We weld straight seams on benches and now guide the torch by hand, so bead width varies and rework is high.
We need a bench slide: a motor-driven carriage on a straight bed, with an adjustable holder for a welding torch.

1. Travel: at least 900 mm between the end signals, at 2 to 20 mm/s when welding and 100 mm/s on the return. The slide always lies flat.
2. Torches: round, insulated barrels of 19 to 35 mm. Torch and hose weigh 3 kg, with the mass centre within 50 mm of the clamp. The hose drags with up to 15 N, in any level direction.
3. Setting by hand, without tools: height over at least 150 mm; a level adjustment of at least 100 mm, in a direction chosen at set-up; torch angle all round.
4. Size: at most 1,600 mm long with its motor, and 500 mm high without the torch. Bed and carriage, without holder and leads, at most 180 mm wide.
5. Mass: at most 25 kg, so that one person can move it.
6. Bench: M5 screws come up in two rows 85 mm apart. Their spacing along the rows differs from bench to bench.
7. Motor: NEMA 23 face with 8 mm shaft, as on our other machines. A separate control box, not part of this order, gives 36 V at up to 150 W, and 24 V for signals.
8. Safety: a signal before each end of travel, and a stop that survives the motor pushing on. Lost motion must be reported to the box. The frame takes an earth lead with an M5 eye.
9. Environment: spatter and grinding dust fall from above and must not land directly on guides or drive. The arc can warm the top 40 K above the bed.
10. Volume and cost: 300 a year, at a works cost of about 900 dollars each.

## Design

**What the torch asks of the slide**

The process forces are small; the overhang is what matters. With the arm fully out, the torch can stand up to 245 mm from the post: 37 mm to the swivel, then 208 mm to the jaws. With its mass centre 50 mm further out, the 3 kg payload tips the post with 30 N x 0.295 m = 8.9 N m. A 15 N hose pull at the jaws twists it with 3.7 N m and, up to 0.33 m above the rails, tips the carriage with 4.9 N m more.

Along the seam I count 15 N of hose, about 40 N of seal and nut drag, and 8 N to bring some 8 kg up to 100 mm/s in 0.1 s. That is about 65 N.

**Screw or belt**

A belt on a 20-tooth, 3 mm pitch pulley moves 60 mm a turn. At 2 mm/s the motor would turn at 2 rpm, in full steps of 0.3 mm, so it would need a gearbox. A ball screw with 10 mm lead gives 0.05 mm a full step with a direct coupling.

The return at 100 mm/s needs 600 rpm. A 16 mm screw on about 1,230 mm between bearings whips at roughly 1,100 rpm, taking both ends as hinged. A 5 mm lead would need 1,200 rpm, so 10 mm it is. A C7 screw is enough for a weld and serves the cost aim.

The motor is a closed-loop stepper of 2 N m holding torque, whose encoder reports lost steps. At about 1 N m running it gives 2π x 0.9 x 1.0 N m / 0.010 m = 565 N, far above the 65 N needed. The frame size comes from the brief. Stalled at 2 N m, it pushes with about 1,130 N. The surplus means that bearings and end stops must be sized for the motor, not for the torch.

A pair of 7001 angular-contact bearings takes the thrust at the motor end. A 6000 bearing floats at the far end, so the screw can grow.

**A bed that one person can lift**

A flat steel bed of 1,315 x 135 x 20 mm would weigh 28 kg alone. I use a 6063 extrusion instead. Its section also provides two T-slots 85 mm apart, which accept the bench screws anywhere along the bed, and a groove for the far sensor's lead.

Extrusions aren't straight enough for rails, so the feet, rail seats, shoulders and a 52 mm trough are milled. Both bearing blocks and a pilot on the motor plate sit in that trough with 0.06 mm nominal play. One machined feature therefore lines up motor and screw.

Two size 15 rails stand 80 mm apart, with four ball blocks. The 13.8 N m of tipping from torch and hose becomes 173 N on each side. A single rail would take it over its own 15 mm width, as 920 N, and the torch would feel that flexing.

**Keeping spatter off**

Bellows folding 8:1 would take about 130 mm at each end, and spatter burns cloth. A fixed aluminium cover runs from end plate to end plate instead, and the saddle reaches out under its skirts on both sides. The carriage's cheeks clear the cover by 2 mm, and the table passes 3 mm above it.

The cover can only rest on its ends. If someone leans on it, two nylon glides on the saddle touch it before metal does. Countersunk slots at the far end leave 1.5 mm for growth: 1,328 mm x 23.5e-6 x 40 K needs 1.25 mm.

The motor stands outside the cover, where spatter would land on it and on its plastic encoder cap. A roof of 1.5 mm steel sheet, screwed to the motor plate, reaches 23 mm past it on each side and 10 mm past its end. It leaves 9 mm of air above the motor and is open at the sides.

**Height without a second slide**

A separate screw slide with a 1.5 mm thread would need 100 turns for the 150 mm of height, and its guides would add to the overhang. The post ends 376 mm above the bench, which leaves room for the raised holder under the 500 mm limit. So the teeth are cut into the post itself, and a 12-tooth, module 0.8 pinion lifts the slider 30 mm a turn. Slider, arm, clamp and torch weigh about 4.3 kg, so the 50 mm handwheel needs 42 N x 4.8 / 25 = 8 N for the weight. The overhang also presses the 48 mm sleeve on the post with about 340 N at each end, which adds 2 x 0.12 x 340 N x 4.8 / 25 = 16 N, plus the set drag.

The post is a C45 tube, 27.92 mm outside and 22 mm inside. As a plain tube it lets the loaded torch sink by about 0.15 mm at full reach; the tooth cuts add a little. A brass gib in a vee groove keeps the slider from turning while its clamp is loose.

The arm uses the same pinion, on a brass rack let into a 20 mm steel bar.

**Locks that a hand can close**

- Lift: an M6 wing screw closes the slit slider. At 1.5 N m it pulls about 1,250 N, and 2 x 0.12 x 1,250 gives 300 N of grip, less what bends the sleeve, against 42 N.
- Swivel: 45 N on the lever gives 2 N m, or about 1,250 N in the M8 bolt. A flat face and a 60 degree cone hold 0.12 x 1,250 N x (10 + 9.75 / 0.5) mm = 4.4 N m. At 208 mm that is 21 N. The cone pin is keyed to the slider, so a slipping arm can't undo the bolt.
- Tilt: a slit ring with a wing screw. The torch asks 30 N x 50 mm = 1.5 N m, and the hose up to 1.5 N m more for every 100 mm between its pull and the tilt axis; the ring gives at least 2 x 0.12 x 1,250 N x 11 mm = 3.3 N m before its own stiffness.
- Reach: two M4 screws set a lasting drag. There is no separate lock.
- Post: an adjustable M6 clamping lever with a brass pad, as a hexagon screw would need a spanner. 45 N at 55 mm gives 2.5 N m, or about 2 kN, which holds 0.12 x 2,000 N x (13.5 + 14) mm = 6.6 N m against 3.7. A wing screw at 1.5 N m would hold only 4.1. Lying level, the lever clears the holder at its lowest by 9 mm. Even there it has some 25 degrees a stroke, and its ratchet takes it back.

Hinged vee jaws take the torch. Closed, they touch an 18 mm circle, so a 19 mm barrel is gripped.

**Making 300 a year**

The slider, arm housing, tilt ring, two jaws and two wheels are seven intricate aluminium shapes. Die-casting dies at an assumed 10,000 dollars each would load the first year's machines with 233 dollars apiece. I choose investment casting in A356, with bores, faces and slits machined afterwards.

Bed, cover and saddle have constant sections and are extruded. End plates, bearing blocks, nut bracket and table are milled from 6061. Adapter and foot disc are laser-cut S235, welded to a turned boss that is bored after welding. Post, arm, pins and bushes are turned. The motor's roof is laser-cut and folded. Rails, screw, motor, bearings, coupling and sensors are bought.

**Ends of travel and wiring**

Slotted photo sensors sit on both bearing blocks, and flags on the saddle trip them 4 mm before two polyurethane buffers touch. Apart from the torch, nothing electric rides on the carriage, so none of the slide's own leads flexes. The sensor leads run to one M8 socket in the motor plate, and the motor has its own two leads. The earth lead goes under an M5 screw whose toothed washer bites through the anodising.

**Assembly and service**

The far sensor's lead goes into its groove, then the rails go on, the second clocked to the first. The screw is built up on the bench with its bearing blocks and laid into the trough. The saddle is bolted to the nut bracket over a selected shim, then to the guide blocks, whose screws are tightened last. End plates, motor, cover, motor roof, table, foot and holder follow. To reach the guides later, adapter, table and cover come off in that order, which is slow but rarely needed.

**Check against the brief**

1. Travel: met, 1,042 mm between signals. Speed: met by calculation, 600 rpm against 1,100. Smoothness at 2 mm/s is to be tested.
2. Torches: 19 to 35 mm fits. On a 35 mm barrel the swing bolt dips about 17 degrees and has some 7 mm of thread in the nut, which is the limit. Hose drag: 21 N calculated at the swivel, about 18 N with poor friction; to be tested, as is the drag set on the arm. The 21 N is for a pull at the jaws: how far from them does your hose leave the torch? Swivel, tilt and post clamp have to be worked out again with that distance.
3. Setting: met, with 168 mm of height, 118 mm of reach and tilt all round. The direction of reach turns by hand within the swivel's 129 degrees, fewer with the arm drawn right in; beyond that the post itself turns, once its clamping lever is slackened.
4. Size: met, at 1,443 mm long and 154 mm wide. The holder at its top stands about 400 mm high, and about 450 mm as the lever or the clamp's swing bolt flips over.
5. Mass: met by estimate, 20.6 kg.
6. Bench: met, with eight M5 drop-in nuts that are packed with each slide.
7. Motor and supply: met, at about 130 W.
8. Signals and earth: met, though from 100 mm/s the box must stop the carriage within 0.08 s to keep it off the buffers. Lost motion: met for lost steps, missed for a slipping coupling, since the encoder sits on the motor. A second encoder, on the ball screw itself, must report the screw's turns to the box; its mounting, lead and price have to be worked out, and your box must have an input for it. Buffers against a stalled motor: to be tested, at 565 N each.
9. Environment: met for guides, screw and motor against what falls from above. 40 K: met for the cover's growth, not shown for the guides. A saddle that warm would spread its blocks by 80 mm x 23.5e-6 x 40 K = 0.075 mm across the rails. Its real temperature and the guides' permitted error must be settled before release; if they don't agree, blocks with more clearance are needed. Missed for the holder's greased teeth on post and arm, which lie open and need wiping. The motor's temperature under its roof has to be tested. Shields for the teeth would have to follow every setting of slider and arm: is wiping acceptable to you instead? The 9 mm side gaps stay open, so drifting dust is to be tested.
10. Cost: not costed. Prices for bought parts, castings, machining and assembly must be added up against the 900 dollars before release. The C7 screw, the stepper and the investment castings serve it.

One more weak spot is the moving jaw's thick fork, which is hard to feed in casting. It gets its own riser, and first castings should be cut open.

The model that follows doesn't yet have the second encoder. That holds up its release, because your brief asks for what the encoder does. So do your answers on the hose and on wiping the teeth, the open question of heat at the guides, and the costing.

design.py (build123d, millimetres) builds the pieces and their assembly, and ends with product, the parts list, where each made piece names the folder of its shop programs. Its other words: bodies: what moves as one, the first standing still; joins: how the copies of a body hold; joints: a tree, each at 0 in the pose drawn; after: joints that move first; holds_by: the pair that keeps a setting, or hand, or load; flexible: thin and springy; stops: copies that meet at the end of a range; couples: gears, screws, belts and cables; cables: drawn only; order: each copy with the way it comes from, and how far; show: about six seconds of the product at work; comes_out: pulls right out; carries: the load of its use; yearly: how many are made in a year; spec: the ratings, loads, sizes and flows of such a product; drives: what moves each axis; tools: tool points with their payload; unit: two parts of one bought reducer or screw; tolerances: datums, sizes and fits that matter, by piece. Part 1 of 3:

FILE: design.py
"""Linear welding slide: a covered ball-screw module whose carriage bears a post-and-arm torch holder."""

import math
from functools import cache

from build123d import *


# ---------------------------------------------------------------- standards
PITCH = {2.5: 0.45, 3: 0.5, 4: 0.7, 5: 0.8, 6: 1, 8: 1.25}
TAP_DRILL = {2.5: 2.05, 3: 2.5, 4: 3.3, 5: 4.2, 6: 5, 8: 6.8}
CLEAR = {2.5: 2.9, 3: 3.4, 4: 4.5, 5: 5.5, 6: 6.6}
CBORE = {2.5: 5, 3: 6, 4: 7.5, 5: 9.5}
CAP_HEAD = {2.5: (4.5, 2), 3: (5.5, 2.5), 4: (7, 3), 5: (8.5, 4)}  # ISO 4762: head, key
CSK_D, CSK_H = 6.72, 1.86  # ISO 10642 M3
LEAD_IN = 0.4  # chamfer at the mouth of a seat
PRESS = 0.02  # seats of m6 dowels are reamed so much under, and pressed spigots are so much over


def grid(xs, ys):
    return [(x, y) for x in xs for y in ys]


def both(v):
    return (-v, v)


def polar(r, degrees):
    return (r * math.cos(math.radians(degrees)), r * math.sin(math.radians(degrees)))


# ---------------------------------------------------------------- body
LENGTH, WIDTH = 1340, 135
SIDE = WIDTH / 2
MOTOR_PLATE_T, END_PLATE_T = 15, 10
BASE_X0, BASE_X1 = -LENGTH / 2 + END_PLATE_T, LENGTH / 2 - MOTOR_PLATE_T
WALL_H = 42
SIDE_SLOT_Z, SIDE_SLOT_W = 25, 4  # T-slot for M3 square nuts
BENCH_SLOT_Y, BENCH_SLOT_Z = 42.5, 9.5  # size 6 T-slots, 85 apart, for M5 drop-in nuts
PAD_Z, SEAT_Z, SHOULDER_Z = 10, 19.5, 22  # bearing block pads, rail seats and their shoulders
TROUGH_Y, PAD_Y = 26, 14  # the milled trough is the register of both bearing blocks and the motor plate
REGISTER_Y = TROUGH_Y - 0.03  # half the width of what sits in it
REGISTER_BAND = 0.015  # plus or minus, on each flank of the trough and of what sits in it
SEAT_STOCK = 0.5  # milled off feet, seats, shoulders, trough and pads
RELIEF_Y, RELIEF_Z = 26, 0.5  # the underside stands on two feet
DRAINS, DRAIN_D = [(200 * k, 0) for k in range(-3, 4)], 5.5  # they also hold the bar down for milling
EARTH_X, EARTH_Z, EARTH_WASHER = 625, 37, (5.3, 10, 1.2)  # bonding point on the back wall, DIN 6798 washer
GROOVE_Y, GROOVE_Z, GROOVE_MOUTH = 56, 14.5, 2.7  # the far sensor's lead snaps in behind two lips
PORTS = grid(both(62.5), (6.5, 37))  # end plate screws (y, z)
PORT_DEPTH, PORT_SINK = 12, 4.5

SKIRT_Z, COVER_Z, CROWN_Z = 51, 70, 73
CROWN_Y, CROWN_FOOT_Y = 31, 39
COVER_WALL, COVER_SHOULDER, SKIRT_T = 2, 3, 3
COVER_SEAT_Z = COVER_Z - COVER_SHOULDER
COVER_SCREW_X, COVER_SCREW_Y, COVER_THREAD = 664, 53.5, 7
COVER_PLAY = 0.2
COVER_SLOT = (-COVER_SCREW_X - 0.3, -COVER_SCREW_X + 1.5)  # the far end slides under its screws when the arc warms the cover by up to 48 K

AXIS_Z = 36  # motor and ball screw
MOTOR_FRAME, MOTOR_PILOT, MOTOR_SHAFT = 57, 38.1, 8  # NEMA 23
MOTOR_HOLES = grid(both(47.14 / 2), both(47.14 / 2))  # NEMA 23
MOTOR_POCKET, MOTOR_POCKET_R, MOTOR_RECESS, MOTOR_SINK = 58, 5.2, 65, 3
MOTOR_RELIEFS, MOTOR_RELIEF_D = grid(both(MOTOR_FRAME / 2), both(MOTOR_FRAME / 2)), 6
MOTOR_THREAD = 8.2
PILOT_H, PILOT_L = 6, 3  # the motor plate's pilot in the trough
MOTOR_X = LENGTH / 2 - MOTOR_SINK
MOTOR_FLANGE, MOTOR_BODY, MOTOR_LENGTH = 5, 75, 96
OUTLET_X, OUTLET_L = 44, 25
SOCKET_Y, SOCKET_Z, SOCKET_HOLE = -44, 39.5, 14
SOCKET_HOLES = grid(both(9.5), both(9.5))
SOCKET_POCKET, SOCKET_WALL = 27, 5  # from inside, so that the socket's mouth comes up to the plate's face
CAP_SCREWS, CAP_NOTCH = [polar(26.2, 45 + 90 * k) for k in range(4)], 6  # of the encoder's cap
TIE_X, TIE_Y, TIE_Z, LEAD_D = 549, -122.5, 4.5, 6  # the tie round both motor leads
ROOF_T, ROOF_L, ROOF_W, ROOF_Z, ROOF_FOOT = 1.5, 103, 104, 75, 54  # folded sheet over the motor, on the motor plate's face
ROOF_GAP_W, ROOF_GAP_Z = 68, 66  # its flange straddles the motor
ROOF_SCREWS, ROOF_THREAD = grid(both(43), (60,)), 8

# ---------------------------------------------------------------- guides and screw
RAIL_W, RAIL_H, RAIL_L, RAIL_PITCH = 15, 12.5, 1200, 60  # size 15 low profile rail
RAIL_X, RAIL_Y, RAIL_SINK = -25, 40, 5.3
RAIL_HOLES = [RAIL_PITCH * (k + 0.5) - RAIL_L / 2 for k in range(RAIL_L // RAIL_PITCH)]
SHOULDER_Y = RAIL_Y + RAIL_W / 2
SECOND_RAIL_PLAY = 0.3  # the rear rail is clocked to the front one
BLOCK_L, BLOCK_W, BLOCK_H, BLOCK_X, BLOCK_THREAD = 57, 34, 24, 40, 6
BLOCK_HOLES = grid(both(13), both(13))
BLOCKS = grid(both(BLOCK_X), both(RAIL_Y))

SCREW_D, LEAD = 16, 10
NUT_D, NUT_FLANGE, NUT_FLATS, NUT_FLANGE_T, NUT_L = 28, 48, 40, 10, 57  # DIN 69051 form B
NUT_HOLES = [polar(19, a) for a in (45, 90, 135, 225, 270, 315)]
BRACKET_X, BRACKET_L, BRACKET_W, BRACKET_H = 18, 46, 43, 48  # flange face on the carriage; sizes
BRACKET_SCREWS = grid((-22, -39), both(14))  # from the flange face
BRACKET_DOWELS, DOWEL_DEPTH, DOWEL_SLIP = grid((-30.5,), both(14)), 6, 4.03
NUT_THREAD, BRACKET_THREAD = 11.5, 10
SHIM_T = 1  # on the bracket; picked from 0.9 to 1.1 in steps of 0.05 to bring the nut to the screw's height

FIXED_X, FIXED_L = 580, 24
SUPPORT_X, SUPPORT_L = -630, 16
PILLOW_FOOT, PILLOW_HEAD, PILLOW_TOP = REGISTER_Y, 36, 55  # half widths and top of both bearing blocks
PILLOW_SCREW_Y, PILLOW_SCREW_Z = 19.5, 46.5
FIXED_SCREWS, SUPPORT_SCREWS = (6, 18), (8,)  # from the face toward the carriage
FIXED_LIP, FIXED_LIP_D = 6, 23
FIXED_BEARING, SUPPORT_BEARING, BEARING_W = (12, 28), (10, 26), 8  # 7001 and 6000
CAP_W, CAP_T, CAP_BORE = 32, 4, 23
CAP_GAP = 0.7  # the spigot still clamps the outer rings of a pair that is 0.5 under width
CAP_SPIGOT = FIXED_L - FIXED_LIP - 2 * BEARING_W + CAP_GAP
CAP_HOLES = grid(both(12), both(12))
SPACER_D, SPACER_L, LOCKNUT_L = 16.5, 8, 8
JOURNAL_X = FIXED_X + FIXED_LIP
SPACER_X = JOURNAL_X + 2 * BEARING_W
LOCKNUT_X = SPACER_X + SPACER_L
STUB_X, STUB_END, STUB_D = 620, 635, 10
FAR_JOURNAL_X, FAR_END = SUPPORT_X - 4, SUPPORT_X - 15
FAR_JOURNAL_FIT = 0.01  # m5
COUPLING_D, HUB_L, SPIDER_L = 25, 11, 12
COUPLING_X = STUB_END + SPIDER_L / 2
HUB_SCREW = (8.2, 3.2, -(SPIDER_L + HUB_L) / 2)
BUFFER_D, BUFFER_L, BUFFER_Y, BUFFER_Z = 10, 10, 27.5, 48.5
BUFFER_STUD, BUFFER_THREAD = 10, 11.2
SENSOR_X, SENSOR_Y, SENSOR_EAR, SENSOR_T = 3.5, 9.5, 3, 6.6
HEADER_H, HEADER_L, HEADER_DEEP, SENSOR_PLUG_L = 4.8, 5, 4, 9  # keyed 3-pole headers on sensors and socket

# ---------------------------------------------------------------- carriage
CARRIAGE_X = 188
CARRIAGE_L, CARRIAGE_W = 140, 154
SADDLE_Z = SEAT_Z + BLOCK_H
WING_Z, CHEEK_Y, CHEEK_Z = 48.5, 69.5, 76  # the cover has 2 mm of room to each side, and 3 mm above
DECK_Z, RIDGE_Y, RIDGE_Z = 52.5, 32.5, 68.5
CHANNEL_Y, CHANNEL_Z = BRACKET_W / 2 + 0.7, AXIS_Z + BRACKET_H / 2 + SHIM_T  # the roof clears the nut's flange by the shim
GLIDES, GLIDE_D, GLIDE_T, GLIDE_STEM = grid(both(55), (0,)), 12, 1.3, 4  # a loaded cover rides on these before it meets metal
BLOCK_SCREW_Z, BRACKET_SCREW_Z = 48, 63.5
TABLE_Z, TABLE_SCREW_Y = 84, 73
TABLE_SCREWS = grid((-42, -14, 14, 42), both(TABLE_SCREW_Y))
TABLE_DOWELS, TABLE_DOWEL, TABLE_DOWEL_SLIP = grid(both(64), (-TABLE_SCREW_Y,)), 3, 3.03
TABLE_SINK, CHEEK_THREAD = 3.5, 9
TABLE_HOLES = grid((-50, -28, 28, 50), both(31))  # spare M4 for other tooling
FLAG_T, FLAG_H, FLAG_REACH, FLAG_FOOT, FLAG_Z = 1, 7, 17.5, 22, 64.5
FLAG_HOLES, FLAG_THREAD = (9, 17), 7
TRAVEL = (SUPPORT_X + BUFFER_L + CARRIAGE_L / 2 - CARRIAGE_X, FIXED_X - BUFFER_L - CARRIAGE_L / 2 - CARRIAGE_X)

ADAPTER_T, WINDOW_L, WINDOW_W, WEB_W = 5, 108, 98, 20
ADAPTER_SCREWS = grid((-56, -28, 28, 56), both(70.5))
ADAPTER_WASHER = (5.1, 8.8, 1.6)  # DIN 7980, pressed flat
ADAPTER_Z = TABLE_Z + ADAPTER_T
FOOT_D, FOOT_T, FOOT_HOLE, FOOT_TAB = 92, 6, 9, (2.5, 16)
FOOT_HOLES = [polar(36, 50 + 120 * k) for k in range(3)]
BOSS_D, BOSS_H, BOSS_FLARE, BOSS_SPIGOT = 35, 39, 42, 33
BOSS_BORE, BOSS_RUN_OUT = 28, (29, 2)  # H7, bored after welding
BOSS_RELIEF_D, BOSS_RELIEF_X = 26, -1.4  # leaves two lands opposite the screw, which seat the post like a vee
BOSS_SCREW_Z, BOSS_SCREW_AT = 29, 233
STUB_NUT_D, STUB_NUT_L, STUB_NUT_R, STUB_NUT_HOLE = 10, 9, 14.3, 10.2  # the foot lever's threaded stub, welded into the boss

# ---------------------------------------------------------------- holder
MODULE, TEETH, SHIFT, BACKLASH = 0.8, 12, 0.3, 0.08  # both pinions
TOOTH_PITCH = math.pi * MODULE
MESH = MODULE * (TEETH / 2 + SHIFT)  # pinion axis to the rack's pitch line
PINION_D = MODULE * (TEETH + 2 + 2 * SHIFT)
PINION_W, PINION_ROOM = 15.2, 7.8
SPINDLE_D, SPINDLE_PLAY, SPINDLE_END, SPINDLE_FLAT = 8, 0.05, 45.7, 3.4
PINION_BOSS_D, PINION_BOSS_L, PINION_BORE = 18, 33, 12
BUSH_FLANGE_D, BUSH_FLANGE_T, BUSH_SCREW = 15, 1.5, 21
WHEEL_AT = PINION_BOSS_L + BUSH_FLANGE_T + 0.2
HUB_D, WHEEL_SCREW = 17, 5.5
LIFT_WHEEL_D, LIFT_WHEEL_H, LIFT_RIM_H, LOBES = 50, 30, 12, 8
REACH_WHEEL_D, REACH_WHEEL_H = 38, 13
WHEEL_WALL = 3.5

POST_BORE, POST_ID, POST_L, SLIDE_PLAY = 28, 22, 287, 0.08
POST_D = POST_BORE - SLIDE_PLAY
POST_GROOVE_D, POST_GROOVE_W = 27, 6.2
POST_PLUG_D, POST_PLUG_L, POST_PLUG_PRESS = 22.5, 40, 0.05  # backs the tube's wall under the foot lever
POST_FOOT_D = POST_D - POST_PLUG_PRESS  # the plug swells the tube, so the journal in the boss is ground under by as much
GIB_GROOVE, GIB_GROOVE_FROM = 1.4, 75  # a 90 degree vee along the back of the post
GIB_APEX = POST_D / 2 - GIB_GROOVE
GIB_W, GIB_L, GIB_BACK, GIB_TIP, GIB_PLAY = 5, 36, 18, 0.4, 0.03  # the key that two screws set into it
GIB_SCREWS, GIB_SCREW_L, GIB_DOG, GIB_SINK = both(12), 8, 2.5, 1.5
GIB_SLOT_TO, GIB_RIB_W, GIB_RIB_TO, GIB_RIB_H = GIB_BACK + 0.4, 12, 24, 40
POST_PITCH_R = POST_BORE / 2 - MODULE
POST_GAPS = range(-60, 9)  # counted from the pinion
SLIDER_Z, SLIDER_AT = 336, 32
SLEEVE_D, SLEEVE_LOW, SLEEVE_TOP = 36, -24, 24
LIFT_PINION_X = -POST_PITCH_R - MESH
LUG_X, LUG_T, LUG_H, LUG_SCREW_X, LUG_SCREW_Z, LUG_BOSS_D, LUG_BOSS_T = 30, 14, 43, 24, 16, 13, 20
SLIT = 2
SWIVEL_R, SWIVEL_AT, SWIVEL_D, SWIVEL_H = 37, 225, 27, 17
SWIVEL_XY = polar(SWIVEL_R, SWIVEL_AT)
SWIVEL_PAD_D, SWIVEL_PAD, SWIVEL_BOLT = 24, 1, 8
SWIVEL_WASHER = (8.4, 24, 2)  # ISO 7093
SWIVEL_PIN_D, SWIVEL_PIN_PLAY, SWIVEL_CONE_D, SWIVEL_CONE = 16, 0.04, 23, 60  # the bolt draws this pin's cone into the housing
SWIVEL_FLATS, SWIVEL_FLAT_L, SWIVEL_KEY_IN = 12, 6, 5  # its flats key it to the slider, so a slipping swivel can't undo the bolt
SWIVEL_POCKET, SWIVEL_POCKET_DEEP = (18, SWIVEL_FLATS, 3.5), 6
BOLT_HEAD_D, BOLT_HEAD_H, BOLT_L, BOLT_THREAD = 13, 16, 32, 19
LEVER_D, LEVER_L, LEVER_TAIL, LEVER_KNOB, LEVER_T, LEVER_FLAT = 7, 51, 4, 11, 5, 8
LEVER_Z, LEVER_PIN, LEVER_AT, LEVER_DROOP = 12, 3, 21, 20
LEVER_FLOOR = LEVER_Z - BOLT_HEAD_D / 2 * math.tan(math.radians(LEVER_DROOP)) - LEVER_D / 2 / math.cos(math.radians(LEVER_DROOP))

HOUSING_AT = -4
ARM_Y, ARM_BORE, ARM_PLAY = -28, 20, 0.04
ARM_D = ARM_BORE - ARM_PLAY
HOUSING_D, HOUSING_L, HOUSING_X, LOWER_BOSS_H = 28, 54, -3, 12
RACK_W, RACK_H, RACK_SEAT, RACK_L = 7, 5.5, 7.5, 141
RACK_PITCH_R = RACK_SEAT + RACK_H - MODULE
RACK_GAPS = range(-35, 14)  # counted from the pinion
RACK_SCREWS, RACK_SINK = (5, RACK_L - 5), 2.7
KEYWAY_W, KEYWAY_TO = RACK_W + 0.15, HOUSING_D / 2 + 0.5
REACH_PINION_Y = ARM_Y - RACK_PITCH_R - MESH
EAR_D, EAR_Y, EAR_TOP, EAR_LOW, PINION_CAP = 10, ARM_Y - 19.5, 9, -12, 12
EAR_GAP_Y, EAR_GAP_W = 8.5, 8.4  # the ears clear the rack, so that they close on the arm
BAND_X, BAND_SLIT = 12.5, 1.5  # two saw cuts free the ears' bands from the pinion boss
EARS = [(HOUSING_X + x, EAR_Y) for x in both(20.5)]
CAP_DIMPLES, DIMPLE_D, DIMPLE_DEEP = [(HOUSING_X + x, REACH_PINION_Y) for x in both(3.2)], 2.5, 1.5
ARM_X0, ARM_L = -101, 167
ARM_SPIGOT_D, ARM_SPIGOT_L, ARM_PIN, ARM_THREAD = 14, 11.5, 5.5, 6.5
ARM_SPIGOT_PLAY, ARM_PIN_D, ARM_PIN_BORE, ARM_PIN_L = 0.04, 4, 2.4, 22  # bonded slip fit with an ISO 8752 pin
ARM_END = ARM_L + ARM_SPIGOT_L - 0.5

RING_D, RING_BACK, COLLAR_D, COLLAR_Y, RING_FRONT = 34, 12, 39, -13, -28
SOCKET_D, SOCKET_L = 23, 24
RING_X = ARM_X0 + ARM_L + SOCKET_L
PINCH_D, PINCH_L, PINCH_Z, PINCH_AT = 13, 20, -22, -30
PINCH = Rot(0, PINCH_AT, 0)  # the slit and its lug lean away from the arm
TILT_BORE, TILT_HEAD_D, TILT_HEAD_T, TILT_SHANK_D, TILT_SHANK_L = 22, 26, 3, 12, 18
TILT_PLAY, TILT_FLOAT = 0.04, 0.15  # across, and at each end
TILT_AT = 8
JAW_W, JAW_FACE, JAW_BACK, JAW_FRONT, JAW_TOP = 30, -81, -59, -100, 32
JAW_NECK_D, JAW_FLANGE_D, JAW_FLANGE_Y, JAW_PAD_D = 29, 37, (-34, -30), 28
JAW_SEAT_Y = RING_FRONT - TILT_FLOAT
JAW_HEEL_Y, JAW_HEEL_Z, JAW_FOOT = -71.5, -37, -38
VEE_DEEP, VEE_HALF = 11, 16  # for torch barrels of 19 to 35 mm
HINGE, LATCH = (JAW_FACE, -30), (-74, 27)  # pins (y, z)
JAW_PIN, JAW_PIN_BORE, JAW_PIN_L = 6, 3.6, 28  # ISO 8752
LATCH_PIN_L, LATCH_PIN_SEAT = 26, 5.97  # a solid h8 pin, on which the eye runs free
TONGUE_W, TONGUE_R, TONGUE_HOLE = 10, 7, 6.2
FORK_Y, FORK_R = -94, 10  # the fork's back is crowned, so that the washer lies square at any opening
HINGE_SLOT_W, HINGE_SLOT_Z = TONGUE_W + 0.6, -20
EYE_D, EYE_W, EYE_HOLE, LATCH_D = 14, 7, 6.03, 6  # DIN 444
LATCH_L = 65
LATCH_WASHER = (6.4, 12, 1.6)  # ISO 7089
EYE_SLOT_W, EYE_SLOT_Z = EYE_W + 0.4, LATCH[1] - EYE_D / 2 - 0.5
FORK_SLOT_W, FORK_SLOT_Z = LATCH_D + 0.6, 22.3  # the bolt lies on its floor on a 35 mm torch
HANDLE_D, HANDLE_L, HANDLE_Z, HANDLE_IN = 8, 50, -26, 9
CAST_STOCK, CORE_STOCK = 0.6, 0.4


# ---------------------------------------------------------------- drawing aids
def rounded(corners):
    """A closed outline through corners (u, v) or (u, v, radius), as (start, end, centre or None, turn) for each line and arc."""
    bends = []
    for before, here, after in zip(corners[-1:] + corners[:-1], corners, corners[1:] + corners[:1]):
        at, radius = Vector(*here[:2]), here[2] if len(here) > 2 else 0
        back, on = (Vector(*before[:2]) - at).normalized(), (Vector(*after[:2]) - at).normalized()
        half = math.radians(back.get_angle(on)) / 2
        leg = radius / math.tan(half)
        centre = at + (back + on).normalized() * (radius / math.sin(half)) if radius else None
        bends.append((at + back * leg, at + on * leg, centre, 1 if on.cross(back).Z > 0 else -1))
    path = []
    for bend, following in zip(bends, bends[1:] + bends[:1]):
        if bend[2] is not None:
            path.append(bend)
        if (following[0] - bend[1]).length > 1e-6:
            path.append((bend[1], following[0], None, 0))
    return path


def outline(corners, plane=Plane.XY):
    with BuildSketch(plane) as sketch:
        with BuildLine():
            for start, end, centre, _ in rounded(corners):
                if centre is None:
                    Line(start, end)
                else:
                    ThreePointArc(start, centre + ((start + end) / 2 - centre).normalized() * (start - centre).length, end)
        make_face()
    return sketch.sketch


def symmetric(half):
    """The corners of the +u half, from the bottom up, and their mirror images."""
    return half + [(-c[0], *c[1:]) for c in reversed(half)]


def oblong(length, width, radius=0, at=(0, 0)):
    return [(at[0] + u * length / 2, at[1] + v * width / 2, radius) for u, v in ((1, -1), (1, 1), (-1, 1), (-1, -1))]


def facing(origin, way):
    return Location(Plane(origin, z_dir=way))


def frame(origin, x, z):
    return Location(Plane(origin, x_dir=x, z_dir=z))


def turned(profile, plane=Plane.XZ, axis=Axis.Z):
    """Revolves corners (r, along)."""
    revolve(outline(profile, plane), axis)


def turned_at(profile, start, way):
    plane = Plane(start, z_dir=way)
    turned(profile, Plane(start, x_dir=plane.x_dir, z_dir=-plane.y_dir), Axis(start, way))


def peg(d, length, start, way, edge=0):
    """A round boss with its edges eased."""
    turned_at([(0, 0), (d / 2, 0, edge), (d / 2, length, edge), (0, length)], start, way)


def drill_depth(size, depth):
    return depth + 3 * PITCH[size]


def tapped(size, depth):
    Hole(size / 2, depth)
    Hole(TAP_DRILL[size] / 2, drill_depth(size, depth))


def seat(d, depth=None):
    """A bore with a lead-in."""
    CounterSinkHole(d / 2, d / 2 + LEAD_IN, depth, 90)


def dowel_seat(d):
    Hole((d - PRESS) / 2, DOWEL_DEPTH + 0.5)
    Hole((d - 0.2) / 2, DOWEL_DEPTH + 1.5)


def blend(part, radius):
    """Fillets the inside corners that the last feature has made."""
    fillet([e for e in part.edges(Select.NEW) if e.length > radius], radius)


def tooth_gaps(places, pitch_line, plane):
    """Rack gaps along u at the places given; the teeth point to +v."""
    slope, half = math.tan(math.radians(20)), (TOOTH_PITCH + BACKLASH) / 4
    with BuildSketch(plane) as gaps:
        with Locations(*[(u, pitch_line) for u in places]):
            Polygon(*symmetric([(half - 1.25 * MODULE * slope, -1.25 * MODULE), (half + 1.25 * MODULE * slope, 1.25 * MODULE)]), align=None)
    return gaps.sketch


# ---------------------------------------------------------------- body
def base_section():
    """The extrusion (y, z): its outline and its chambers."""
    y, z, s = BENCH_SLOT_Y, SIDE_SLOT_Z, SEAT_STOCK
    groove = [(GROOVE_MOUTH / 2, 19), (GROOVE_MOUTH / 2, 18), (2, 17.2), (2, GROOVE_Z)]
    half = [(RELIEF_Y, RELIEF_Z), (RELIEF_Y + 1, -s),
            (y - 3.1, -s), (y - 3.1, 3.3), (y - 6.2, 3.3), (y - 6.2, BENCH_SLOT_Z), (y + 6.2, BENCH_SLOT_Z), (y + 6.2, 3.3), (y + 3.1, 3.3), (y + 3.1, -s), (SIDE, -s),
            (SIDE, z - SIDE_SLOT_W / 2), (SIDE - 1.8, z - SIDE_SLOT_W / 2), (SIDE - 1.8, z - 3.2), (SIDE - 4.5, z - 3.2),
            (SIDE - 4.5, z + 3.2), (SIDE - 1.8, z + 3.2), (SIDE - 1.8, z + SIDE_SLOT_W / 2), (SIDE, z + SIDE_SLOT_W / 2),
            (SIDE, WALL_H), (58.2, WALL_H), (58.2, 33), (60.8, 30.5), (60.8, 19),
            *[(GROOVE_Y + u, v) for u, v in groove], *[(GROOVE_Y - u, v) for u, v in reversed(groove)], (51, 19), (51, SHOULDER_Z),
            (SHOULDER_Y - s, SHOULDER_Z), (SHOULDER_Y - s, SEAT_Z + s), (RAIL_Y - 7.5, SEAT_Z + s), (RAIL_Y - 8, 19), (TROUGH_Y + 0.8, 19),
            (TROUGH_Y - s, 17.7), (TROUGH_Y - s, PAD_Z + s), (PAD_Y, PAD_Z + s), (PAD_Y - 3, 4.5)]
    chambers = [oblong(w, h, 1, (side * u, v)) for side in both(1) for w, h, u, v in ((4.8, 13, 31, 9.5), (6, 9, 54.5, 7.5), (4.5, 5.5, 62.8, 14))]
    return symmetric([(*c, 0.4) for c in half]), chambers


def make_base():
    section, chambers = base_section()
    end = Plane.YZ.offset(BASE_X0)
    with BuildPart() as base:
        extrude(outline(section, end), BASE_X1 - BASE_X0, dir=(1, 0, 0))
        for chamber in chambers:
            extrude(outline(chamber, end), BASE_X1 - BASE_X0, dir=(1, 0, 0), mode=Mode.SUBTRACT)
        for y0, y1, z in ((-SHOULDER_Y, -RAIL_Y + 9, SEAT_Z), (RAIL_Y - 9, SHOULDER_Y + SECOND_RAIL_PLAY, SEAT_Z), (-TROUGH_Y, TROUGH_Y, PAD_Z)):
            with Locations((0, y0, z)):
                Box(LENGTH, y1 - y0, 10, align=(Align.CENTER, Align.MIN, Align.MIN), mode=Mode.SUBTRACT)
        Box(LENGTH, 2 * WIDTH, 5, align=(Align.CENTER, Align.CENTER, Align.MAX), mode=Mode.SUBTRACT)
        with Locations(*DRAINS):
            Hole(DRAIN_D / 2)
        with Locations(facing((EARTH_X, SIDE, EARTH_Z), (0, 1, 0))):
            Hole(5 / 2, 10)
        with Locations(*[(RAIL_X + x, y, SEAT_Z) for x, y in grid(RAIL_HOLES, both(RAIL_Y))]):
            Hole(4 / 2, 12)
        with Locations(*[(x, y, PAD_Z) for x, y in pillow_screws()]):
            Hole(5 / 2, PAD_Z)
        with Locations(*[facing((x, y, z), (way, 0, 0)) for x, way in ((BASE_X0, -1), (BASE_X1, 1)) for y, z in PORTS]):
            tapped(4, PORT_DEPTH)
    return base.part


def pillow_screws():
    return grid([FIXED_X + x for x in FIXED_SCREWS] + [SUPPORT_X - x for x in SUPPORT_SCREWS], both(PILLOW_SCREW_Y))


def cover_section():
    outer = [(SIDE, SKIRT_Z, 0.4), (SIDE, COVER_Z, 3), (CROWN_FOOT_Y, COVER_Z, 2), (CROWN_Y, CROWN_Z, 2)]
    inner = [(SIDE - SKIRT_T, SKIRT_Z, 0.4), (SIDE - SKIRT_T, COVER_SEAT_Z, 0.4), (CROWN_FOOT_Y + 1, COVER_SEAT_Z, 6), (CROWN_Y, CROWN_Z - COVER_WALL, 2)]
    return symmetric(outer) + symmetric(inner)[::-1]


def make_cover():
    with BuildPart() as cover:
        extrude(outline(cover_section(), Plane.YZ), LENGTH / 2, both=True)
        with Locations(*[(x, y, COVER_Z) for x, y in grid((COVER_SCREW_X, *COVER_SLOT), both(COVER_SCREW_Y))]):
            CounterSinkHole(CLEAR[3] / 2, CSK_D / 2, 5, 90)
        slot = symmetric([(CLEAR[3] / 2, -5), (CLEAR[3] / 2, (CLEAR[3] - CSK_D) / 2), (CSK_D / 2, 0)])
        for y in both(COVER_SCREW_Y):
            extrude(outline(slot, Plane((COVER_SLOT[0], y, COVER_Z), (0, 1, 0), (1, 0, 0))), COVER_SLOT[1] - COVER_SLOT[0], dir=(1, 0, 0), mode=Mode.SUBTRACT)
    return cover.part


def plate_outline():
    """Both end plates (y, z), before the rebates for the cover's skirts."""
    return symmetric([(SIDE, 0, 0.5), (SIDE, COVER_SEAT_Z), (CROWN_FOOT_Y + 0.8, COVER_SEAT_Z, 6), (CROWN_Y + 0.2, CROWN_Z - COVER_WALL - COVER_PLAY, 3)])


PLATE_NECK_Y, PLATE_NECK_Z = SIDE - SKIRT_T - 2 * COVER_PLAY, SKIRT_Z - COVER_PLAY
PLATE_SCREW_X = COVER_SCREW_X - LENGTH / 2


def end_plate(thickness):
    """The outer face lies at x = 0."""
    with BuildPart() as plate:
        extrude(outline(plate_outline(), Plane.YZ), thickness, dir=(-1, 0, 0))
        with Locations(*[(0, y, PLATE_NECK_Z) for y in both(PLATE_NECK_Y + 5)]):
            Box(4 * thickness, 10, 30, align=(Align.CENTER, Align.CENTER, Align.MIN), mode=Mode.SUBTRACT)
        with Locations(Plane.YZ), Locations(*PORTS):
            CounterBoreHole(CLEAR[4] / 2, CBORE[4] / 2, PORT_SINK)
        with Locations(*[(PLATE_SCREW_X, y, COVER_SEAT_Z) for y in both(COVER_SCREW_Y)]):
            tapped(3, COVER_THREAD)
    return plate.part


def make_end_plate():
    return end_plate(END_PLATE_T)


def motor_pocket():
    return oblong(MOTOR_POCKET, MOTOR_POCKET, MOTOR_POCKET_R, (0, AXIS_Z))


def plate_pilot():
    return oblong(2 * REGISTER_Y, PILOT_H, 1, (0, PAD_Z + PILOT_H / 2))


def socket_pocket():
    return oblong(SOCKET_POCKET, SOCKET_POCKET, 3.5, (SOCKET_Y, SOCKET_Z))


def make_motor_plate():
    blank = end_plate(MOTOR_PLATE_T)
    with BuildPart() as plate:
        add(blank)
        extrude(outline(plate_pilot(), Plane.YZ.offset(-MOTOR_PLATE_T)), PILOT_L, dir=(-1, 0, 0))
        chamfer(plate.faces().sort_by(Axis.X)[0].edges(), LEAD_IN)
        extrude(outline(socket_pocket(), Plane.YZ.offset(-SOCKET_WALL)), MOTOR_PLATE_T, dir=(-1, 0, 0), mode=Mode.SUBTRACT)
        extrude(outline(motor_pocket(), Plane.YZ), MOTOR_SINK, dir=(-1, 0, 0), mode=Mode.SUBTRACT)
        with Locations(Plane.YZ), Locations((0, AXIS_Z)):
            Hole(MOTOR_RECESS / 2, MOTOR_SINK)
            with Locations(*MOTOR_RELIEFS):
                Hole(MOTOR_RELIEF_D / 2, MOTOR_SINK)
        with Locations(Plane.YZ.offset(-MOTOR_SINK)), Locations((0, AXIS_Z)):
            seat(MOTOR_PILOT)
            with Locations(*MOTOR_HOLES):
                tapped(4, MOTOR_THREAD)
        with Locations(Plane.YZ), Locations((SOCKET_Y, SOCKET_Z)):
            seat(SOCKET_HOLE)
            with Locations(*SOCKET_HOLES):
                Hole(3 / 2)
        with Locations(Plane.YZ), Locations(*ROOF_SCREWS):
            tapped(3, ROOF_THREAD)
    return plate.part


def make_motor_roof():
    """The flange bears on the motor plate at x = 0."""
    t = ROOF_T
    with BuildPart() as roof:
        extrude(outline([(0, ROOF_FOOT), (t, ROOF_FOOT), (t, ROOF_Z - t, t), (ROOF_L, ROOF_Z - t), (ROOF_L, ROOF_Z), (0, ROOF_Z, 2 * t)], Plane.XZ), ROOF_W / 2, both=True)
        fillet(roof.edges().group_by(Axis.X)[-1].filter_by(Axis.Z), 6)
        with Locations((0, 0, ROOF_GAP_Z)):
            Box(10, ROOF_GAP_W, 20, align=(Align.CENTER, Align.CENTER, Align.MAX), mode=Mode.SUBTRACT)
        with Locations(Plane.YZ), Locations(*ROOF_SCREWS):
            Hole(CLEAR[3] / 2)
    return roof.part


# ---------------------------------------------------------------- screw bearings
def pillow_outline():
    return symmetric([(PILLOW_FOOT, PAD_Z, 1), (PILLOW_FOOT, 30, 10), (PILLOW_HEAD, 42, 3), (PILLOW_HEAD, PILLOW_TOP, 2)])


def pillow(length, screws):
    """The face toward the carriage lies at x = 0."""
    with BuildPart() as block:
        extrude(outline(pillow_outline(), Plane.YZ), length, dir=(1, 0, 0))
        with Locations(*[(x, y, PILLOW_TOP) for x, y in grid(screws, both(PILLOW_SCREW_Y))]):
            CounterBoreHole(CLEAR[5] / 2, CBORE[5] / 2, PILLOW_TOP - PILLOW_SCREW_Z)
        with Locations(*[(SENSOR_X, y, PILLOW_TOP) for y in both(SENSOR_Y)]):
            tapped(3, 6)
        with Locations(*[facing((0, y, BUFFER_Z), (-1, 0, 0)) for y in both(BUFFER_Y)]):
            tapped(4, BUFFER_THREAD)
    return block.part


def make_fixed_block():
    blank = pillow(FIXED_L, FIXED_SCREWS)
    with BuildPart() as block:
        add(blank)
        with Locations(Plane.YZ.offset(FIXED_L)), Locations((0, AXIS_Z)):
            seat(FIXED_BEARING[1], FIXED_L - FIXED_LIP)
            Hole(FIXED_LIP_D / 2)
            with Locations(*CAP_HOLES):
                tapped(3, 7)
    return block.part


def make_support_block():
    blank = pillow(SUPPORT_L, SUPPORT_SCREWS)
    with BuildPart() as block:
        add(blank)
        with Locations(facing((0, 0, AXIS_Z), (-1, 0, 0))):
            seat(SUPPORT_BEARING[1])
    return block.part


CAP_SPIGOT_D = FIXED_BEARING[1] - 0.15


def make_bearing_cap():
    with BuildPart() as cap:
        extrude(outline(oblong(CAP_W, CAP_W, 4)), CAP_T, dir=(0, 0, 1))
        Cylinder(CAP_SPIGOT_D / 2, CAP_SPIGOT, align=(Align.CENTER, Align.CENTER, Align.MAX))
        chamfer(cap.edges().sort_by(Axis.Z)[0], LEAD_IN)
        Hole(CAP_BORE / 2)
        with Locations(*CAP_HOLES):
            Hole(CLEAR[3] / 2)
    return cap.part


def make_spacer():
    r, bore = SPACER_D / 2, FIXED_BEARING[0] / 2 + 0.05
    with BuildPart() as spacer:
        turned([(bore, 0), (r, 0), (r, SPACER_L - 0.3), (r - 0.3, SPACER_L), (bore + 0.3, SPACER_L), (bore, SPACER_L - 0.3)])
    return spacer.part


# ---------------------------------------------------------------- carriage
def saddle_section(stock=0):
    """The extrusion (y, z); stock stands on the faces that are milled."""
    side = CARRIAGE_W / 2
    half = [(CHANNEL_Y, CHANNEL_Z - stock, 0), (CHANNEL_Y, SADDLE_Z - stock, 0), (side, SADDLE_Z - stock, 0), (side, CHEEK_Z + stock, 0), (CHEEK_Y, CHEEK_Z + stock, 0),
            (CHEEK_Y, WING_Z, 0.5), (63.3, WING_Z, 0.5), (60.3, DECK_Z, 1), (RIDGE_Y, DECK_Z, 1.5), (RIDGE_Y, RIDGE_Z, 1.5)]
    return symmetric(half)


def block_screws():
    return [(x + u, y + v) for x, y in BLOCKS for u, v in BLOCK_HOLES]


def on_bracket(places):
    return [(BRACKET_X + x, y) for x, y in places]


def make_saddle():
    with BuildPart() as saddle:
        extrude(outline(saddle_section(), Plane.YZ), CARRIAGE_L / 2, both=True)
        with Locations(*[(x, y, RIDGE_Z) for x, y in block_screws()]):
            CounterBoreHole(CLEAR[4] / 2, CBORE[4] / 2, RIDGE_Z - BLOCK_SCREW_Z)
        with Locations(*[(x, y, RIDGE_Z) for x, y in on_bracket(BRACKET_SCREWS)]):
            CounterBoreHole(CLEAR[5] / 2, CBORE[5] / 2, RIDGE_Z - BRACKET_SCREW_Z)
        with Locations(*on_bracket(BRACKET_DOWELS)):
            Hole(DOWEL_SLIP / 2)
        with Locations(*[(x, y, CHEEK_Z) for x, y in TABLE_SCREWS]):
            tapped(3, CHEEK_THREAD)
        with Locations(*[(x, y, CHEEK_Z) for x, y in TABLE_DOWELS]):
            dowel_seat(TABLE_DOWEL)
        with Locations(*GLIDES):
            Hole(GLIDE_STEM / 2)
        with Locations(*[facing((end * CARRIAGE_L / 2, end * y, FLAG_Z), (end, 0, 0)) for end in both(1) for y in FLAG_HOLES]):
            tapped(3, FLAG_THREAD)
    return saddle.part


def make_nut_bracket():
    with BuildPart() as bracket:
        extrude(outline(oblong(BRACKET_W, BRACKET_H, 1), Plane.YZ), BRACKET_L, dir=(-1, 0, 0))
        with Locations(Plane.YZ):
            seat(NUT_D)
            with Locations(*NUT_HOLES):
                tapped(5, NUT_THREAD)
        with Locations(Plane.XY.offset(BRACKET_H / 2)):
            with Locations(*BRACKET_SCREWS):
                tapped(5, BRACKET_THREAD)
            with Locations(*BRACKET_DOWELS):
                dowel_seat(4)
    return bracket.part


def make_bracket_shim():
    with BuildPart() as shim:
        extrude(outline(oblong(BRACKET_L, BRACKET_W - 2, 2, (-BRACKET_L / 2, 0))), SHIM_T, dir=(0, 0, 1))
        with Locations(*BRACKET_SCREWS):
            Hole(CLEAR[5] / 2)
        with Locations(*BRACKET_DOWELS):
            Hole(CLEAR[4] / 2)
    return shim.part


def make_table():
    top = TABLE_Z - CHEEK_Z
    with BuildPart() as table:
        extrude(outline(oblong(CARRIAGE_L, CARRIAGE_W, 0.5)), top, dir=(0, 0, 1))
        with Locations(*[facing((x, y, 0), (0, 0, -1)) for x, y in TABLE_DOWELS]):
            seat(TABLE_DOWEL_SLIP)
        with Locations(Plane.XY.offset(top)):
            with Locations(*TABLE_SCREWS):
                CounterBoreHole(CLEAR[3] / 2, CBORE[3] / 2, TABLE_SINK)
            with Locations(*ADAPTER_SCREWS):
                Hole(5 / 2)
            with Locations(*TABLE_HOLES):
                Hole(4 / 2)
    return table.part


def make_flag():
    t = FLAG_T
    with BuildPart() as flag:
        extrude(outline([(0, FLAG_FOOT), (0, -t / 2, 2 * t), (FLAG_REACH, -t / 2), (FLAG_REACH, t / 2), (t, t / 2, t), (t, FLAG_FOOT)]), FLAG_H / 2, both=True)
        with Locations(Plane.YZ), Locations(*[(y, 0) for y in FLAG_HOLES]):
            Hole(CLEAR[3] / 2)
    return flag.part


def adapter_windows():
    """Four cut-outs leave an island under the foot, on four webs."""
    with BuildSketch() as windows:
        RectangleRounded(WINDOW_L, WINDOW_W, 1)
        Circle(FOOT_D / 2, mode=Mode.SUBTRACT)
        Rectangle(CARRIAGE_L, WEB_W, mode=Mode.SUBTRACT)
        Rectangle(WEB_W, CARRIAGE_W, mode=Mode.SUBTRACT)
        fillet([v for v in windows.vertices() if min(abs(v.X), abs(v.Y)) < WEB_W], 1)
    return windows.sketch


def make_adapter():
    windows = adapter_windows()
    with BuildPart() as adapter:
        extrude(outline(oblong(CARRIAGE_L, CARRIAGE_W, 1.5)), ADAPTER_T, dir=(0, 0, 1))
        extrude(windows, ADAPTER_T, dir=(0, 0, 1), mode=Mode.SUBTRACT)
        with Locations(*ADAPTER_SCREWS):
            Hole(CLEAR[5] / 2)
    return adapter.part


def make_foot_disc():
    with BuildPart() as disc:
        with BuildSketch():
            Circle(FOOT_D / 2)
            with PolarLocations(FOOT_D / 2 + FOOT_TAB[0] - 5, 4):
                RectangleRounded(10, FOOT_TAB[1], 2)
        extrude(amount=FOOT_T)
        Hole(BOSS_SPIGOT / 2 + 0.15)
        with Locations(*FOOT_HOLES):
            Hole(FOOT_HOLE / 2)
    return disc.part


def boss_profile():
    r, flare = BOSS_D / 2, (BOSS_FLARE - BOSS_D) / 2
    return [(BOSS_SPIGOT / 2, 0), (BOSS_SPIGOT / 2, FOOT_T), (r + flare, FOOT_T), (r + flare, FOOT_T + 0.5), (r, FOOT_T + 0.5 + flare), (r, BOSS_H - 0.5), (r - 0.5, BOSS_H)]


def make_foot_boss():
    with BuildPart() as boss:
        turned([(0, 0), *boss_profile(), (0, BOSS_H)])
        with Locations((0, 0, BOSS_H)):
            seat(BOSS_BORE)
        with Locations((BOSS_RELIEF_X, 0)):
            Hole(BOSS_RELIEF_D / 2)
        with Locations(facing((0, 0, 0), (0, 0, -1))):
            Hole(BOSS_RUN_OUT[0] / 2, BOSS_RUN_OUT[1])
        with Locations(Plane.YZ.offset(BOSS_D / 2)), Locations((0, BOSS_SCREW_Z)):
            Hole(STUB_NUT_HOLE / 2, BOSS_D / 2)
    return boss.part


def make_foot_stub():
    with BuildPart() as stub:
        Cylinder(STUB_NUT_D / 2, STUB_NUT_L, align=(Align.CENTER, Align.CENTER, Align.MIN))
        chamfer(stub.edges().sort_by(Axis.Z)[-1], LEAD_IN)
        Hole(6 / 2)
    return stub.part


# ---------------------------------------------------------------- holder
def post_gaps():
    return [SLIDER_Z - ADAPTER_Z + k * TOOTH_PITCH for k in POST_GAPS]


def make_post():
    r, foot, bore, groove = POST_D / 2, POST_FOOT_D / 2, POST_ID / 2, POST_GROOVE_D / 2
    low, high = BOSS_SCREW_Z - POST_GROOVE_W / 2, BOSS_SCREW_Z + POST_GROOVE_W / 2
    with BuildPart() as post:
        turned([(bore, 0), (foot - 0.8, 0), (foot, 0.8), (foot, low), (groove, low), (groove, high), (foot, high), (foot, POST_PLUG_L),
                (r, POST_PLUG_L), (r, POST_L - 0.8), (r - 0.8, POST_L), (bore, POST_L)])
        extrude(tooth_gaps(post_gaps(), POST_PITCH_R, Plane((0, 0, 0), x_dir=(0, 0, 1), z_dir=(0, -1, 0))), r, both=True, mode=Mode.SUBTRACT)
        with Locations(facing((0, 0, 0), (0, 0, -1))):
            seat(POST_PLUG_D, POST_PLUG_L)
        vee = 2 * GIB_GROOVE
        extrude(outline([(0, GIB_APEX), (vee, GIB_APEX + vee), (-vee, GIB_APEX + vee)], Plane.XY.offset(GIB_GROOVE_FROM)), POST_L, dir=(0, 0, 1), mode=Mode.SUBTRACT)
        with Locations(frame((0, GIB_APEX, GIB_GROOVE_FROM), (1, 0, 0), (0, 1, 0))):
            Cone(0, vee, vee, align=(Align.CENTER, Align.CENTER, Align.MIN), mode=Mode.SUBTRACT)
    return post.part


def plug_profile():
    r = (POST_PLUG_D + POST_PLUG_PRESS) / 2
    return [(r - 0.4, POST_PLUG_L), (r, POST_PLUG_L - 1.2), (r, 0.5)]


def make_post_plug():
    profile = plug_profile()
    with BuildPart() as plug:
        turned([(0, POST_PLUG_L), *profile, (0, profile[-1][1])])
    return plug.part


GIB_RIDGE = GIB_BACK - GIB_APEX - GIB_PLAY


def make_gib():
    """Along x, with its back at z = 0 and its vee up."""
    half = (GIB_W - GIB_PLAY) / 2
    with BuildPart() as gib:
        extrude(outline(symmetric([(half, 0), (half, GIB_RIDGE - half), (GIB_TIP, GIB_RIDGE - GIB_TIP)]), Plane.YZ), GIB_L / 2, both=True)
        with Locations(*[facing((x, 0, 0), (0, 0, -1)) for x in GIB_SCREWS]):
            Hole(GIB_DOG / 2 + 0.05, GIB_SINK)
    return gib.part


def pinion_section():
    """Involute teeth, the first on +x."""
    pressure, pitch_r = math.radians(20), MODULE * TEETH / 2
    base, root, tip = pitch_r * math.cos(pressure), pitch_r + MODULE * (SHIFT - 1.25), PINION_D / 2
    involute = lambda a: math.tan(a) - a
    thick = (TOOTH_PITCH / 2 + 2 * SHIFT * MODULE * math.tan(pressure) - BACKLASH) / (2 * pitch_r) + involute(pressure)
    flank = [(r, math.degrees(thick - involute(math.acos(min(base / r, 1))))) for r in (base + (tip - base) * k / 3 for k in range(4))]
    with BuildSketch() as section:
        with BuildLine():
            for k in range(TEETH):
                a, step = 360 * k / TEETH, 360 / TEETH
                for side in both(1):
                    Line(polar(root, a + side * flank[0][1]), polar(base, a + side * flank[0][1]))
                    Spline(*[polar(r, a + side * half) for r, half in flank])
                ThreePointArc(polar(tip, a - flank[-1][1]), polar(tip, a), polar(tip, a + flank[-1][1]))
                ThreePointArc(polar(root, a + flank[0][1]), polar(root, a + step / 2), polar(root, a + step - flank[0][1]))
        make_face()
    return section.sketch


SPINDLE_FLAT_L = 10


def make_pinion():
    r, section = (SPINDLE_D - SPINDLE_PLAY) / 2, pinion_section()
    with BuildPart() as pinion:
        extrude(section, PINION_W / 2, both=True)
        turned([(0, 0), (r, 0), (r, SPINDLE_END - 0.5), (r - 0.5, SPINDLE_END), (0, SPINDLE_END)])
        with Locations((SPINDLE_FLAT, 0, SPINDLE_END - SPINDLE_FLAT_L)):
            Box(2, SPINDLE_D, SPINDLE_FLAT_L, align=(Align.MIN, Align.CENTER, Align.MIN), mode=Mode.SUBTRACT)
    return pinion.part


def bush_profile():
    r, top = PINION_BORE / 2 - 0.02, PINION_BOSS_L + BUSH_FLANGE_T
    return [(r - 0.4, PINION_ROOM), (r, PINION_ROOM + 0.4), (r, PINION_BOSS_L), (BUSH_FLANGE_D / 2, PINION_BOSS_L), (BUSH_FLANGE_D / 2, top)]


def make_pinion_bush():
    profile = bush_profile()
    with BuildPart() as bush:
        turned([(0, PINION_ROOM), *profile, (0, profile[-1][1])])
        with Locations(facing((0, 0, PINION_ROOM), (0, 0, -1))):
            seat(SPINDLE_D)
    return bush.part


def wheel_profile(d, height, rim, stock):
    """A cup that opens toward its hub's face, at z = 0."""
    hub, r, floor = HUB_D / 2, d / 2, height - WHEEL_WALL
    return [(0, -stock), (hub, -stock), (hub, floor, 2), (r - WHEEL_WALL, floor, 2), (r - WHEEL_WALL, height - rim, 1), (r, height - rim, 1), (r, height, 3), (0, height)]

def lift_wheel_casting(stock=CAST_STOCK):
    with BuildPart() as wheel:
        turned(wheel_profile(LIFT_WHEEL_D, LIFT_WHEEL_H, LIFT_RIM_H, stock))
        with PolarLocations(LIFT_WHEEL_D / 2 + 24.2, LOBES):
            Cylinder(25, 4 * LIFT_WHEEL_H, mode=Mode.SUBTRACT)
    return wheel.part


def reach_wheel_casting(stock=CAST_STOCK):
    with BuildPart() as wheel:
        turned(wheel_profile(REACH_WHEEL_D, REACH_WHEEL_H, REACH_WHEEL_H - 0.5, stock))
    return wheel.part


LIFT_WHEEL_BORE, KEY_HOLE = 12, 4.5


def make_lift_wheel():
    casting = lift_wheel_casting(0)
    with BuildPart() as wheel:
        add(casting)
        with Locations(facing((0, 0, 0), (0, 0, -1))):
            seat(SPINDLE_D, LIFT_WHEEL_BORE)
            Hole(7.8 / 2, LIFT_WHEEL_BORE + 1)
        with Locations(facing((HUB_D / 2, 0, WHEEL_SCREW), (1, 0, 0))):
            Hole(4 / 2, HUB_D / 2)
    return wheel.part


def make_reach_wheel():
    casting = reach_wheel_casting(0)
    with BuildPart() as wheel:
        add(casting)
        with Locations(facing((0, 0, 0), (0, 0, -1))):
            seat(SPINDLE_D)
        with Locations(facing((REACH_WHEEL_D / 2, 0, WHEEL_SCREW), (1, 0, 0))):
            Hole(4 / 2, REACH_WHEEL_D / 2)
            Hole(KEY_HOLE / 2, 2 * WHEEL_WALL)  # way for the key
    return wheel.part


def pinion_boss(stock):
    r = PINION_BOSS_D / 2
    return [(0, -PINION_CAP), (r, -PINION_CAP, 2.5), (r, PINION_BOSS_L + stock), (0, PINION_BOSS_L + stock)]


def slider_casting(stock=CAST_STOCK):
    """The post runs along z, the pinion along y; the swivel boss stands on the parting at z = 0."""
    lug = oblong(LUG_X, LUG_H, 4, (LUG_X / 2, 0))
    with BuildPart() as slider:
        peg(SLEEVE_D, SLEEVE_TOP - SLEEVE_LOW, (0, 0, SLEEVE_LOW), (0, 0, 1), 1)
        extrude(outline(lug, Plane.XZ), LUG_T / 2, both=True)
        blend(slider, 1.2)
        turned_at(pinion_boss(stock), (LIFT_PINION_X, 0, 0), (0, 1, 0))
        blend(slider, 1.2)
        extrude(outline(oblong(GIB_RIB_W, GIB_RIB_H, 4), Plane.XZ), GIB_RIB_TO, dir=(0, 1, 0))
        blend(slider, 0.8)
        peg(LUG_BOSS_D, LUG_BOSS_T, (LUG_SCREW_X, -LUG_BOSS_T / 2, 0), (0, 1, 0), 0.8)
        with Locations(Rotation(0, 0, SWIVEL_AT)):
            Box(SWIVEL_R, 16, SWIVEL_H - 2, align=(Align.MIN, Align.CENTER, Align.MIN))
        fillet(slider.edges(Select.NEW).sort_by(Axis.Z)[-1], 1.2)
        r, pad = SWIVEL_D / 2, SWIVEL_PAD_D / 2
        boss = [(0, -SWIVEL_PAD - stock), (pad, -SWIVEL_PAD - stock), (pad, 0), (r, 0), (r, SWIVEL_H - 1, 0.8), (pad, SWIVEL_H - 1), (pad, SWIVEL_H + stock), (0, SWIVEL_H + stock)]
        turned_at(boss, (*SWIVEL_XY, 0), (0, 0, 1))
        Hole(POST_BORE / 2 - CORE_STOCK)
    return slider.part


def make_slider():
    casting = slider_casting(0)
    with BuildPart() as slider:
        add(casting)
        with Locations(facing((0, 0, SLEEVE_LOW), (0, 0, -1))):
            seat(POST_BORE)
        with Locations(SWIVEL_XY):
            Hole(SWIVEL_BOLT / 2)
        extrude(outline(oblong(*SWIVEL_POCKET, SWIVEL_XY), Plane.XY.offset(-SWIVEL_PAD)), SWIVEL_POCKET_DEEP, dir=(0, 0, 1), mode=Mode.SUBTRACT)
        Box(GIB_W, GIB_SLOT_TO, 100, align=(Align.CENTER, Align.MIN, Align.CENTER), mode=Mode.SUBTRACT)
        with Locations(*[facing((0, GIB_RIB_TO, z), (0, 1, 0)) for z in GIB_SCREWS]):
            Hole(4 / 2, GIB_RIB_TO / 2)
        with Locations(facing((LIFT_PINION_X, PINION_BOSS_L, 0), (0, 1, 0))):
            seat(PINION_BORE, PINION_BOSS_L + PINION_ROOM)
        with Locations(facing((LIFT_PINION_X, BUSH_SCREW, -PINION_BOSS_D / 2), (0, 0, -1))):
            Hole(3 / 2, PINION_BOSS_D / 2)
        for size, heights in ((4, both(LUG_SCREW_Z)), (6, (0,))):
            with Locations(*[facing((LUG_SCREW_X, LUG_BOSS_T, z), (0, 1, 0)) for z in heights]):
                CounterBoreHole(size / 2, CLEAR[size] / 2, LUG_BOSS_T)
        Box(2 * LUG_X, SLIT, 100, align=(Align.MIN, Align.CENTER, Align.CENTER), mode=Mode.SUBTRACT)
    return slider.part


def housing_casting(stock=CAST_STOCK):
    """The swivel runs along z, the arm along x."""
    r, pad = SWIVEL_D / 2, SWIVEL_PAD_D / 2
    with BuildPart() as housing:
        peg(HOUSING_D, HOUSING_L, (HOUSING_X - HOUSING_L / 2, ARM_Y, 0), (1, 0, 0), 1)
        turned_at(pinion_boss(stock), (HOUSING_X, REACH_PINION_Y, 0), (0, 0, -1))
        blend(housing, 1.2)
        with BuildSketch(Plane.XY.offset(EAR_LOW)):
            with Locations(*[(x, (y + ARM_Y) / 2) for x, y in EARS]):
                SlotCenterToCenter(ARM_Y - EAR_Y, EAR_D, rotation=90)
        extrude(amount=EAR_TOP - EAR_LOW)
        with Locations((0, 0, -LOWER_BOSS_H + 1)):
            Box(SWIVEL_PAD_D - 1, -ARM_Y, LOWER_BOSS_H - 1, align=(Align.CENTER, Align.MAX, Align.MIN))
        blend(housing, 0.8)
        turned([(0, -LOWER_BOSS_H), (r, -LOWER_BOSS_H, 0.8), (r, 0), (pad, 0), (pad, SWIVEL_PAD + stock), (0, SWIVEL_PAD + stock)])
        with Locations(Plane.YZ), Locations((ARM_Y, 0)):
            Hole(ARM_BORE / 2 - CORE_STOCK)
    return housing.part


def make_arm_housing():
    casting = housing_casting(0)
    with BuildPart() as housing:
        add(casting)
        with Locations(facing((HOUSING_X + HOUSING_L / 2, ARM_Y, 0), (1, 0, 0))):
            seat(ARM_BORE)
        with Locations((HOUSING_X, ARM_Y, 0)):
            Box(2 * HOUSING_L, KEYWAY_TO, KEYWAY_W, align=(Align.CENTER, Align.MAX, Align.CENTER), mode=Mode.SUBTRACT)
        with Locations(*[(HOUSING_X + x, ARM_Y - EAR_GAP_Y, 0) for x in both(BAND_X + EAR_D)]):
            Box(2 * EAR_D, 2 * EAR_D, EAR_GAP_W, align=(Align.CENTER, Align.MAX, Align.CENTER), mode=Mode.SUBTRACT)
        with Locations(*[(HOUSING_X + x, ARM_Y, 0) for x in both(BAND_X)]):
            Box(BAND_SLIT, HOUSING_D, 2 * HOUSING_D, align=(Align.CENTER, Align.MAX, Align.CENTER), mode=Mode.SUBTRACT)
        with Locations(*[(x, y, EAR_TOP) for x, y in EARS]):
            CounterBoreHole(4 / 2, CLEAR[4] / 2, EAR_TOP)
        with Locations(facing((HOUSING_X, REACH_PINION_Y, -PINION_BOSS_L), (0, 0, -1))):
            seat(PINION_BORE, PINION_BOSS_L + PINION_ROOM)
        with Locations(facing((HOUSING_X, REACH_PINION_Y - PINION_BOSS_D / 2, -BUSH_SCREW), (0, -1, 0))):
            Hole(3 / 2, PINION_BOSS_D / 2)
        with Locations(*[(x, y, PINION_CAP) for x, y in CAP_DIMPLES]):
            Hole(DIMPLE_D / 2, DIMPLE_DEEP)
        with Locations(facing((0, 0, -LOWER_BOSS_H), (0, 0, -1))):
            CounterSinkHole(SWIVEL_PIN_D / 2, SWIVEL_CONE_D / 2, None, SWIVEL_CONE)
    return housing.part


SWIVEL_PIN_TOP = SWIVEL_PAD + SWIVEL_KEY_IN


def swivel_pin_profile():
    r, head, slope = (SWIVEL_PIN_D - SWIVEL_PIN_PLAY) / 2, SWIVEL_CONE_D / 2, math.tan(math.radians(SWIVEL_CONE / 2))
    return [(r - LEAD_IN, SWIVEL_PIN_TOP), (r, SWIVEL_PIN_TOP - LEAD_IN), (r, (head - r) / slope - LOWER_BOSS_H), (head - 0.5 * slope, 0.5 - LOWER_BOSS_H), (head - 0.5 * slope, -LOWER_BOSS_H)]


def make_swivel_pin():
    """As it lies in the housing."""
    with BuildPart() as pin:
        turned([(0, SWIVEL_PIN_TOP), *swivel_pin_profile(), (0, -LOWER_BOSS_H)])
        with Locations(*[(0, y, SWIVEL_PIN_TOP) for y in both((SWIVEL_FLATS - SWIVEL_PIN_PLAY) / 2 + 2)]):
            Box(SWIVEL_PIN_D, 4, SWIVEL_FLAT_L, align=(Align.CENTER, Align.CENTER, Align.MAX), mode=Mode.SUBTRACT)
        Hole(SWIVEL_BOLT / 2)
    return pin.part


BOLT_PLAY, LEVER_PLAY = 0.05, 0.2


def make_lever_bolt():
    """The head bears on z = 0."""
    r, head = SWIVEL_BOLT / 2, BOLT_HEAD_D / 2
    with BuildPart() as bolt:
        turned([(0, -BOLT_L), (r - 0.8, -BOLT_L), (r, 0.8 - BOLT_L), (r, BOLT_THREAD - BOLT_L), (r - BOLT_PLAY / 2, BOLT_THREAD - BOLT_L), (r - BOLT_PLAY / 2, 0),
                (head, 0), (head, BOLT_HEAD_H - 1), (head - 1, BOLT_HEAD_H), (0, BOLT_HEAD_H)])
        with Locations((0, 0, LEVER_FLOOR)):
            Box(2 * BOLT_HEAD_D, LEVER_T + LEVER_PLAY, BOLT_HEAD_H, align=(Align.CENTER, Align.CENTER, Align.MIN), mode=Mode.SUBTRACT)
        with Locations(facing((0, 0, LEVER_Z), (0, 1, 0))):
            Hole((LEVER_PIN - PRESS) / 2)
    return bolt.part


def lever_profile():
    r, knob = LEVER_D / 2, LEVER_KNOB / 2
    return [(r - 0.5, -LEVER_TAIL), (r, 0.5 - LEVER_TAIL), (r, LEVER_L - 12), (knob, LEVER_L - 8, 3), (knob, LEVER_L, 4.5)]
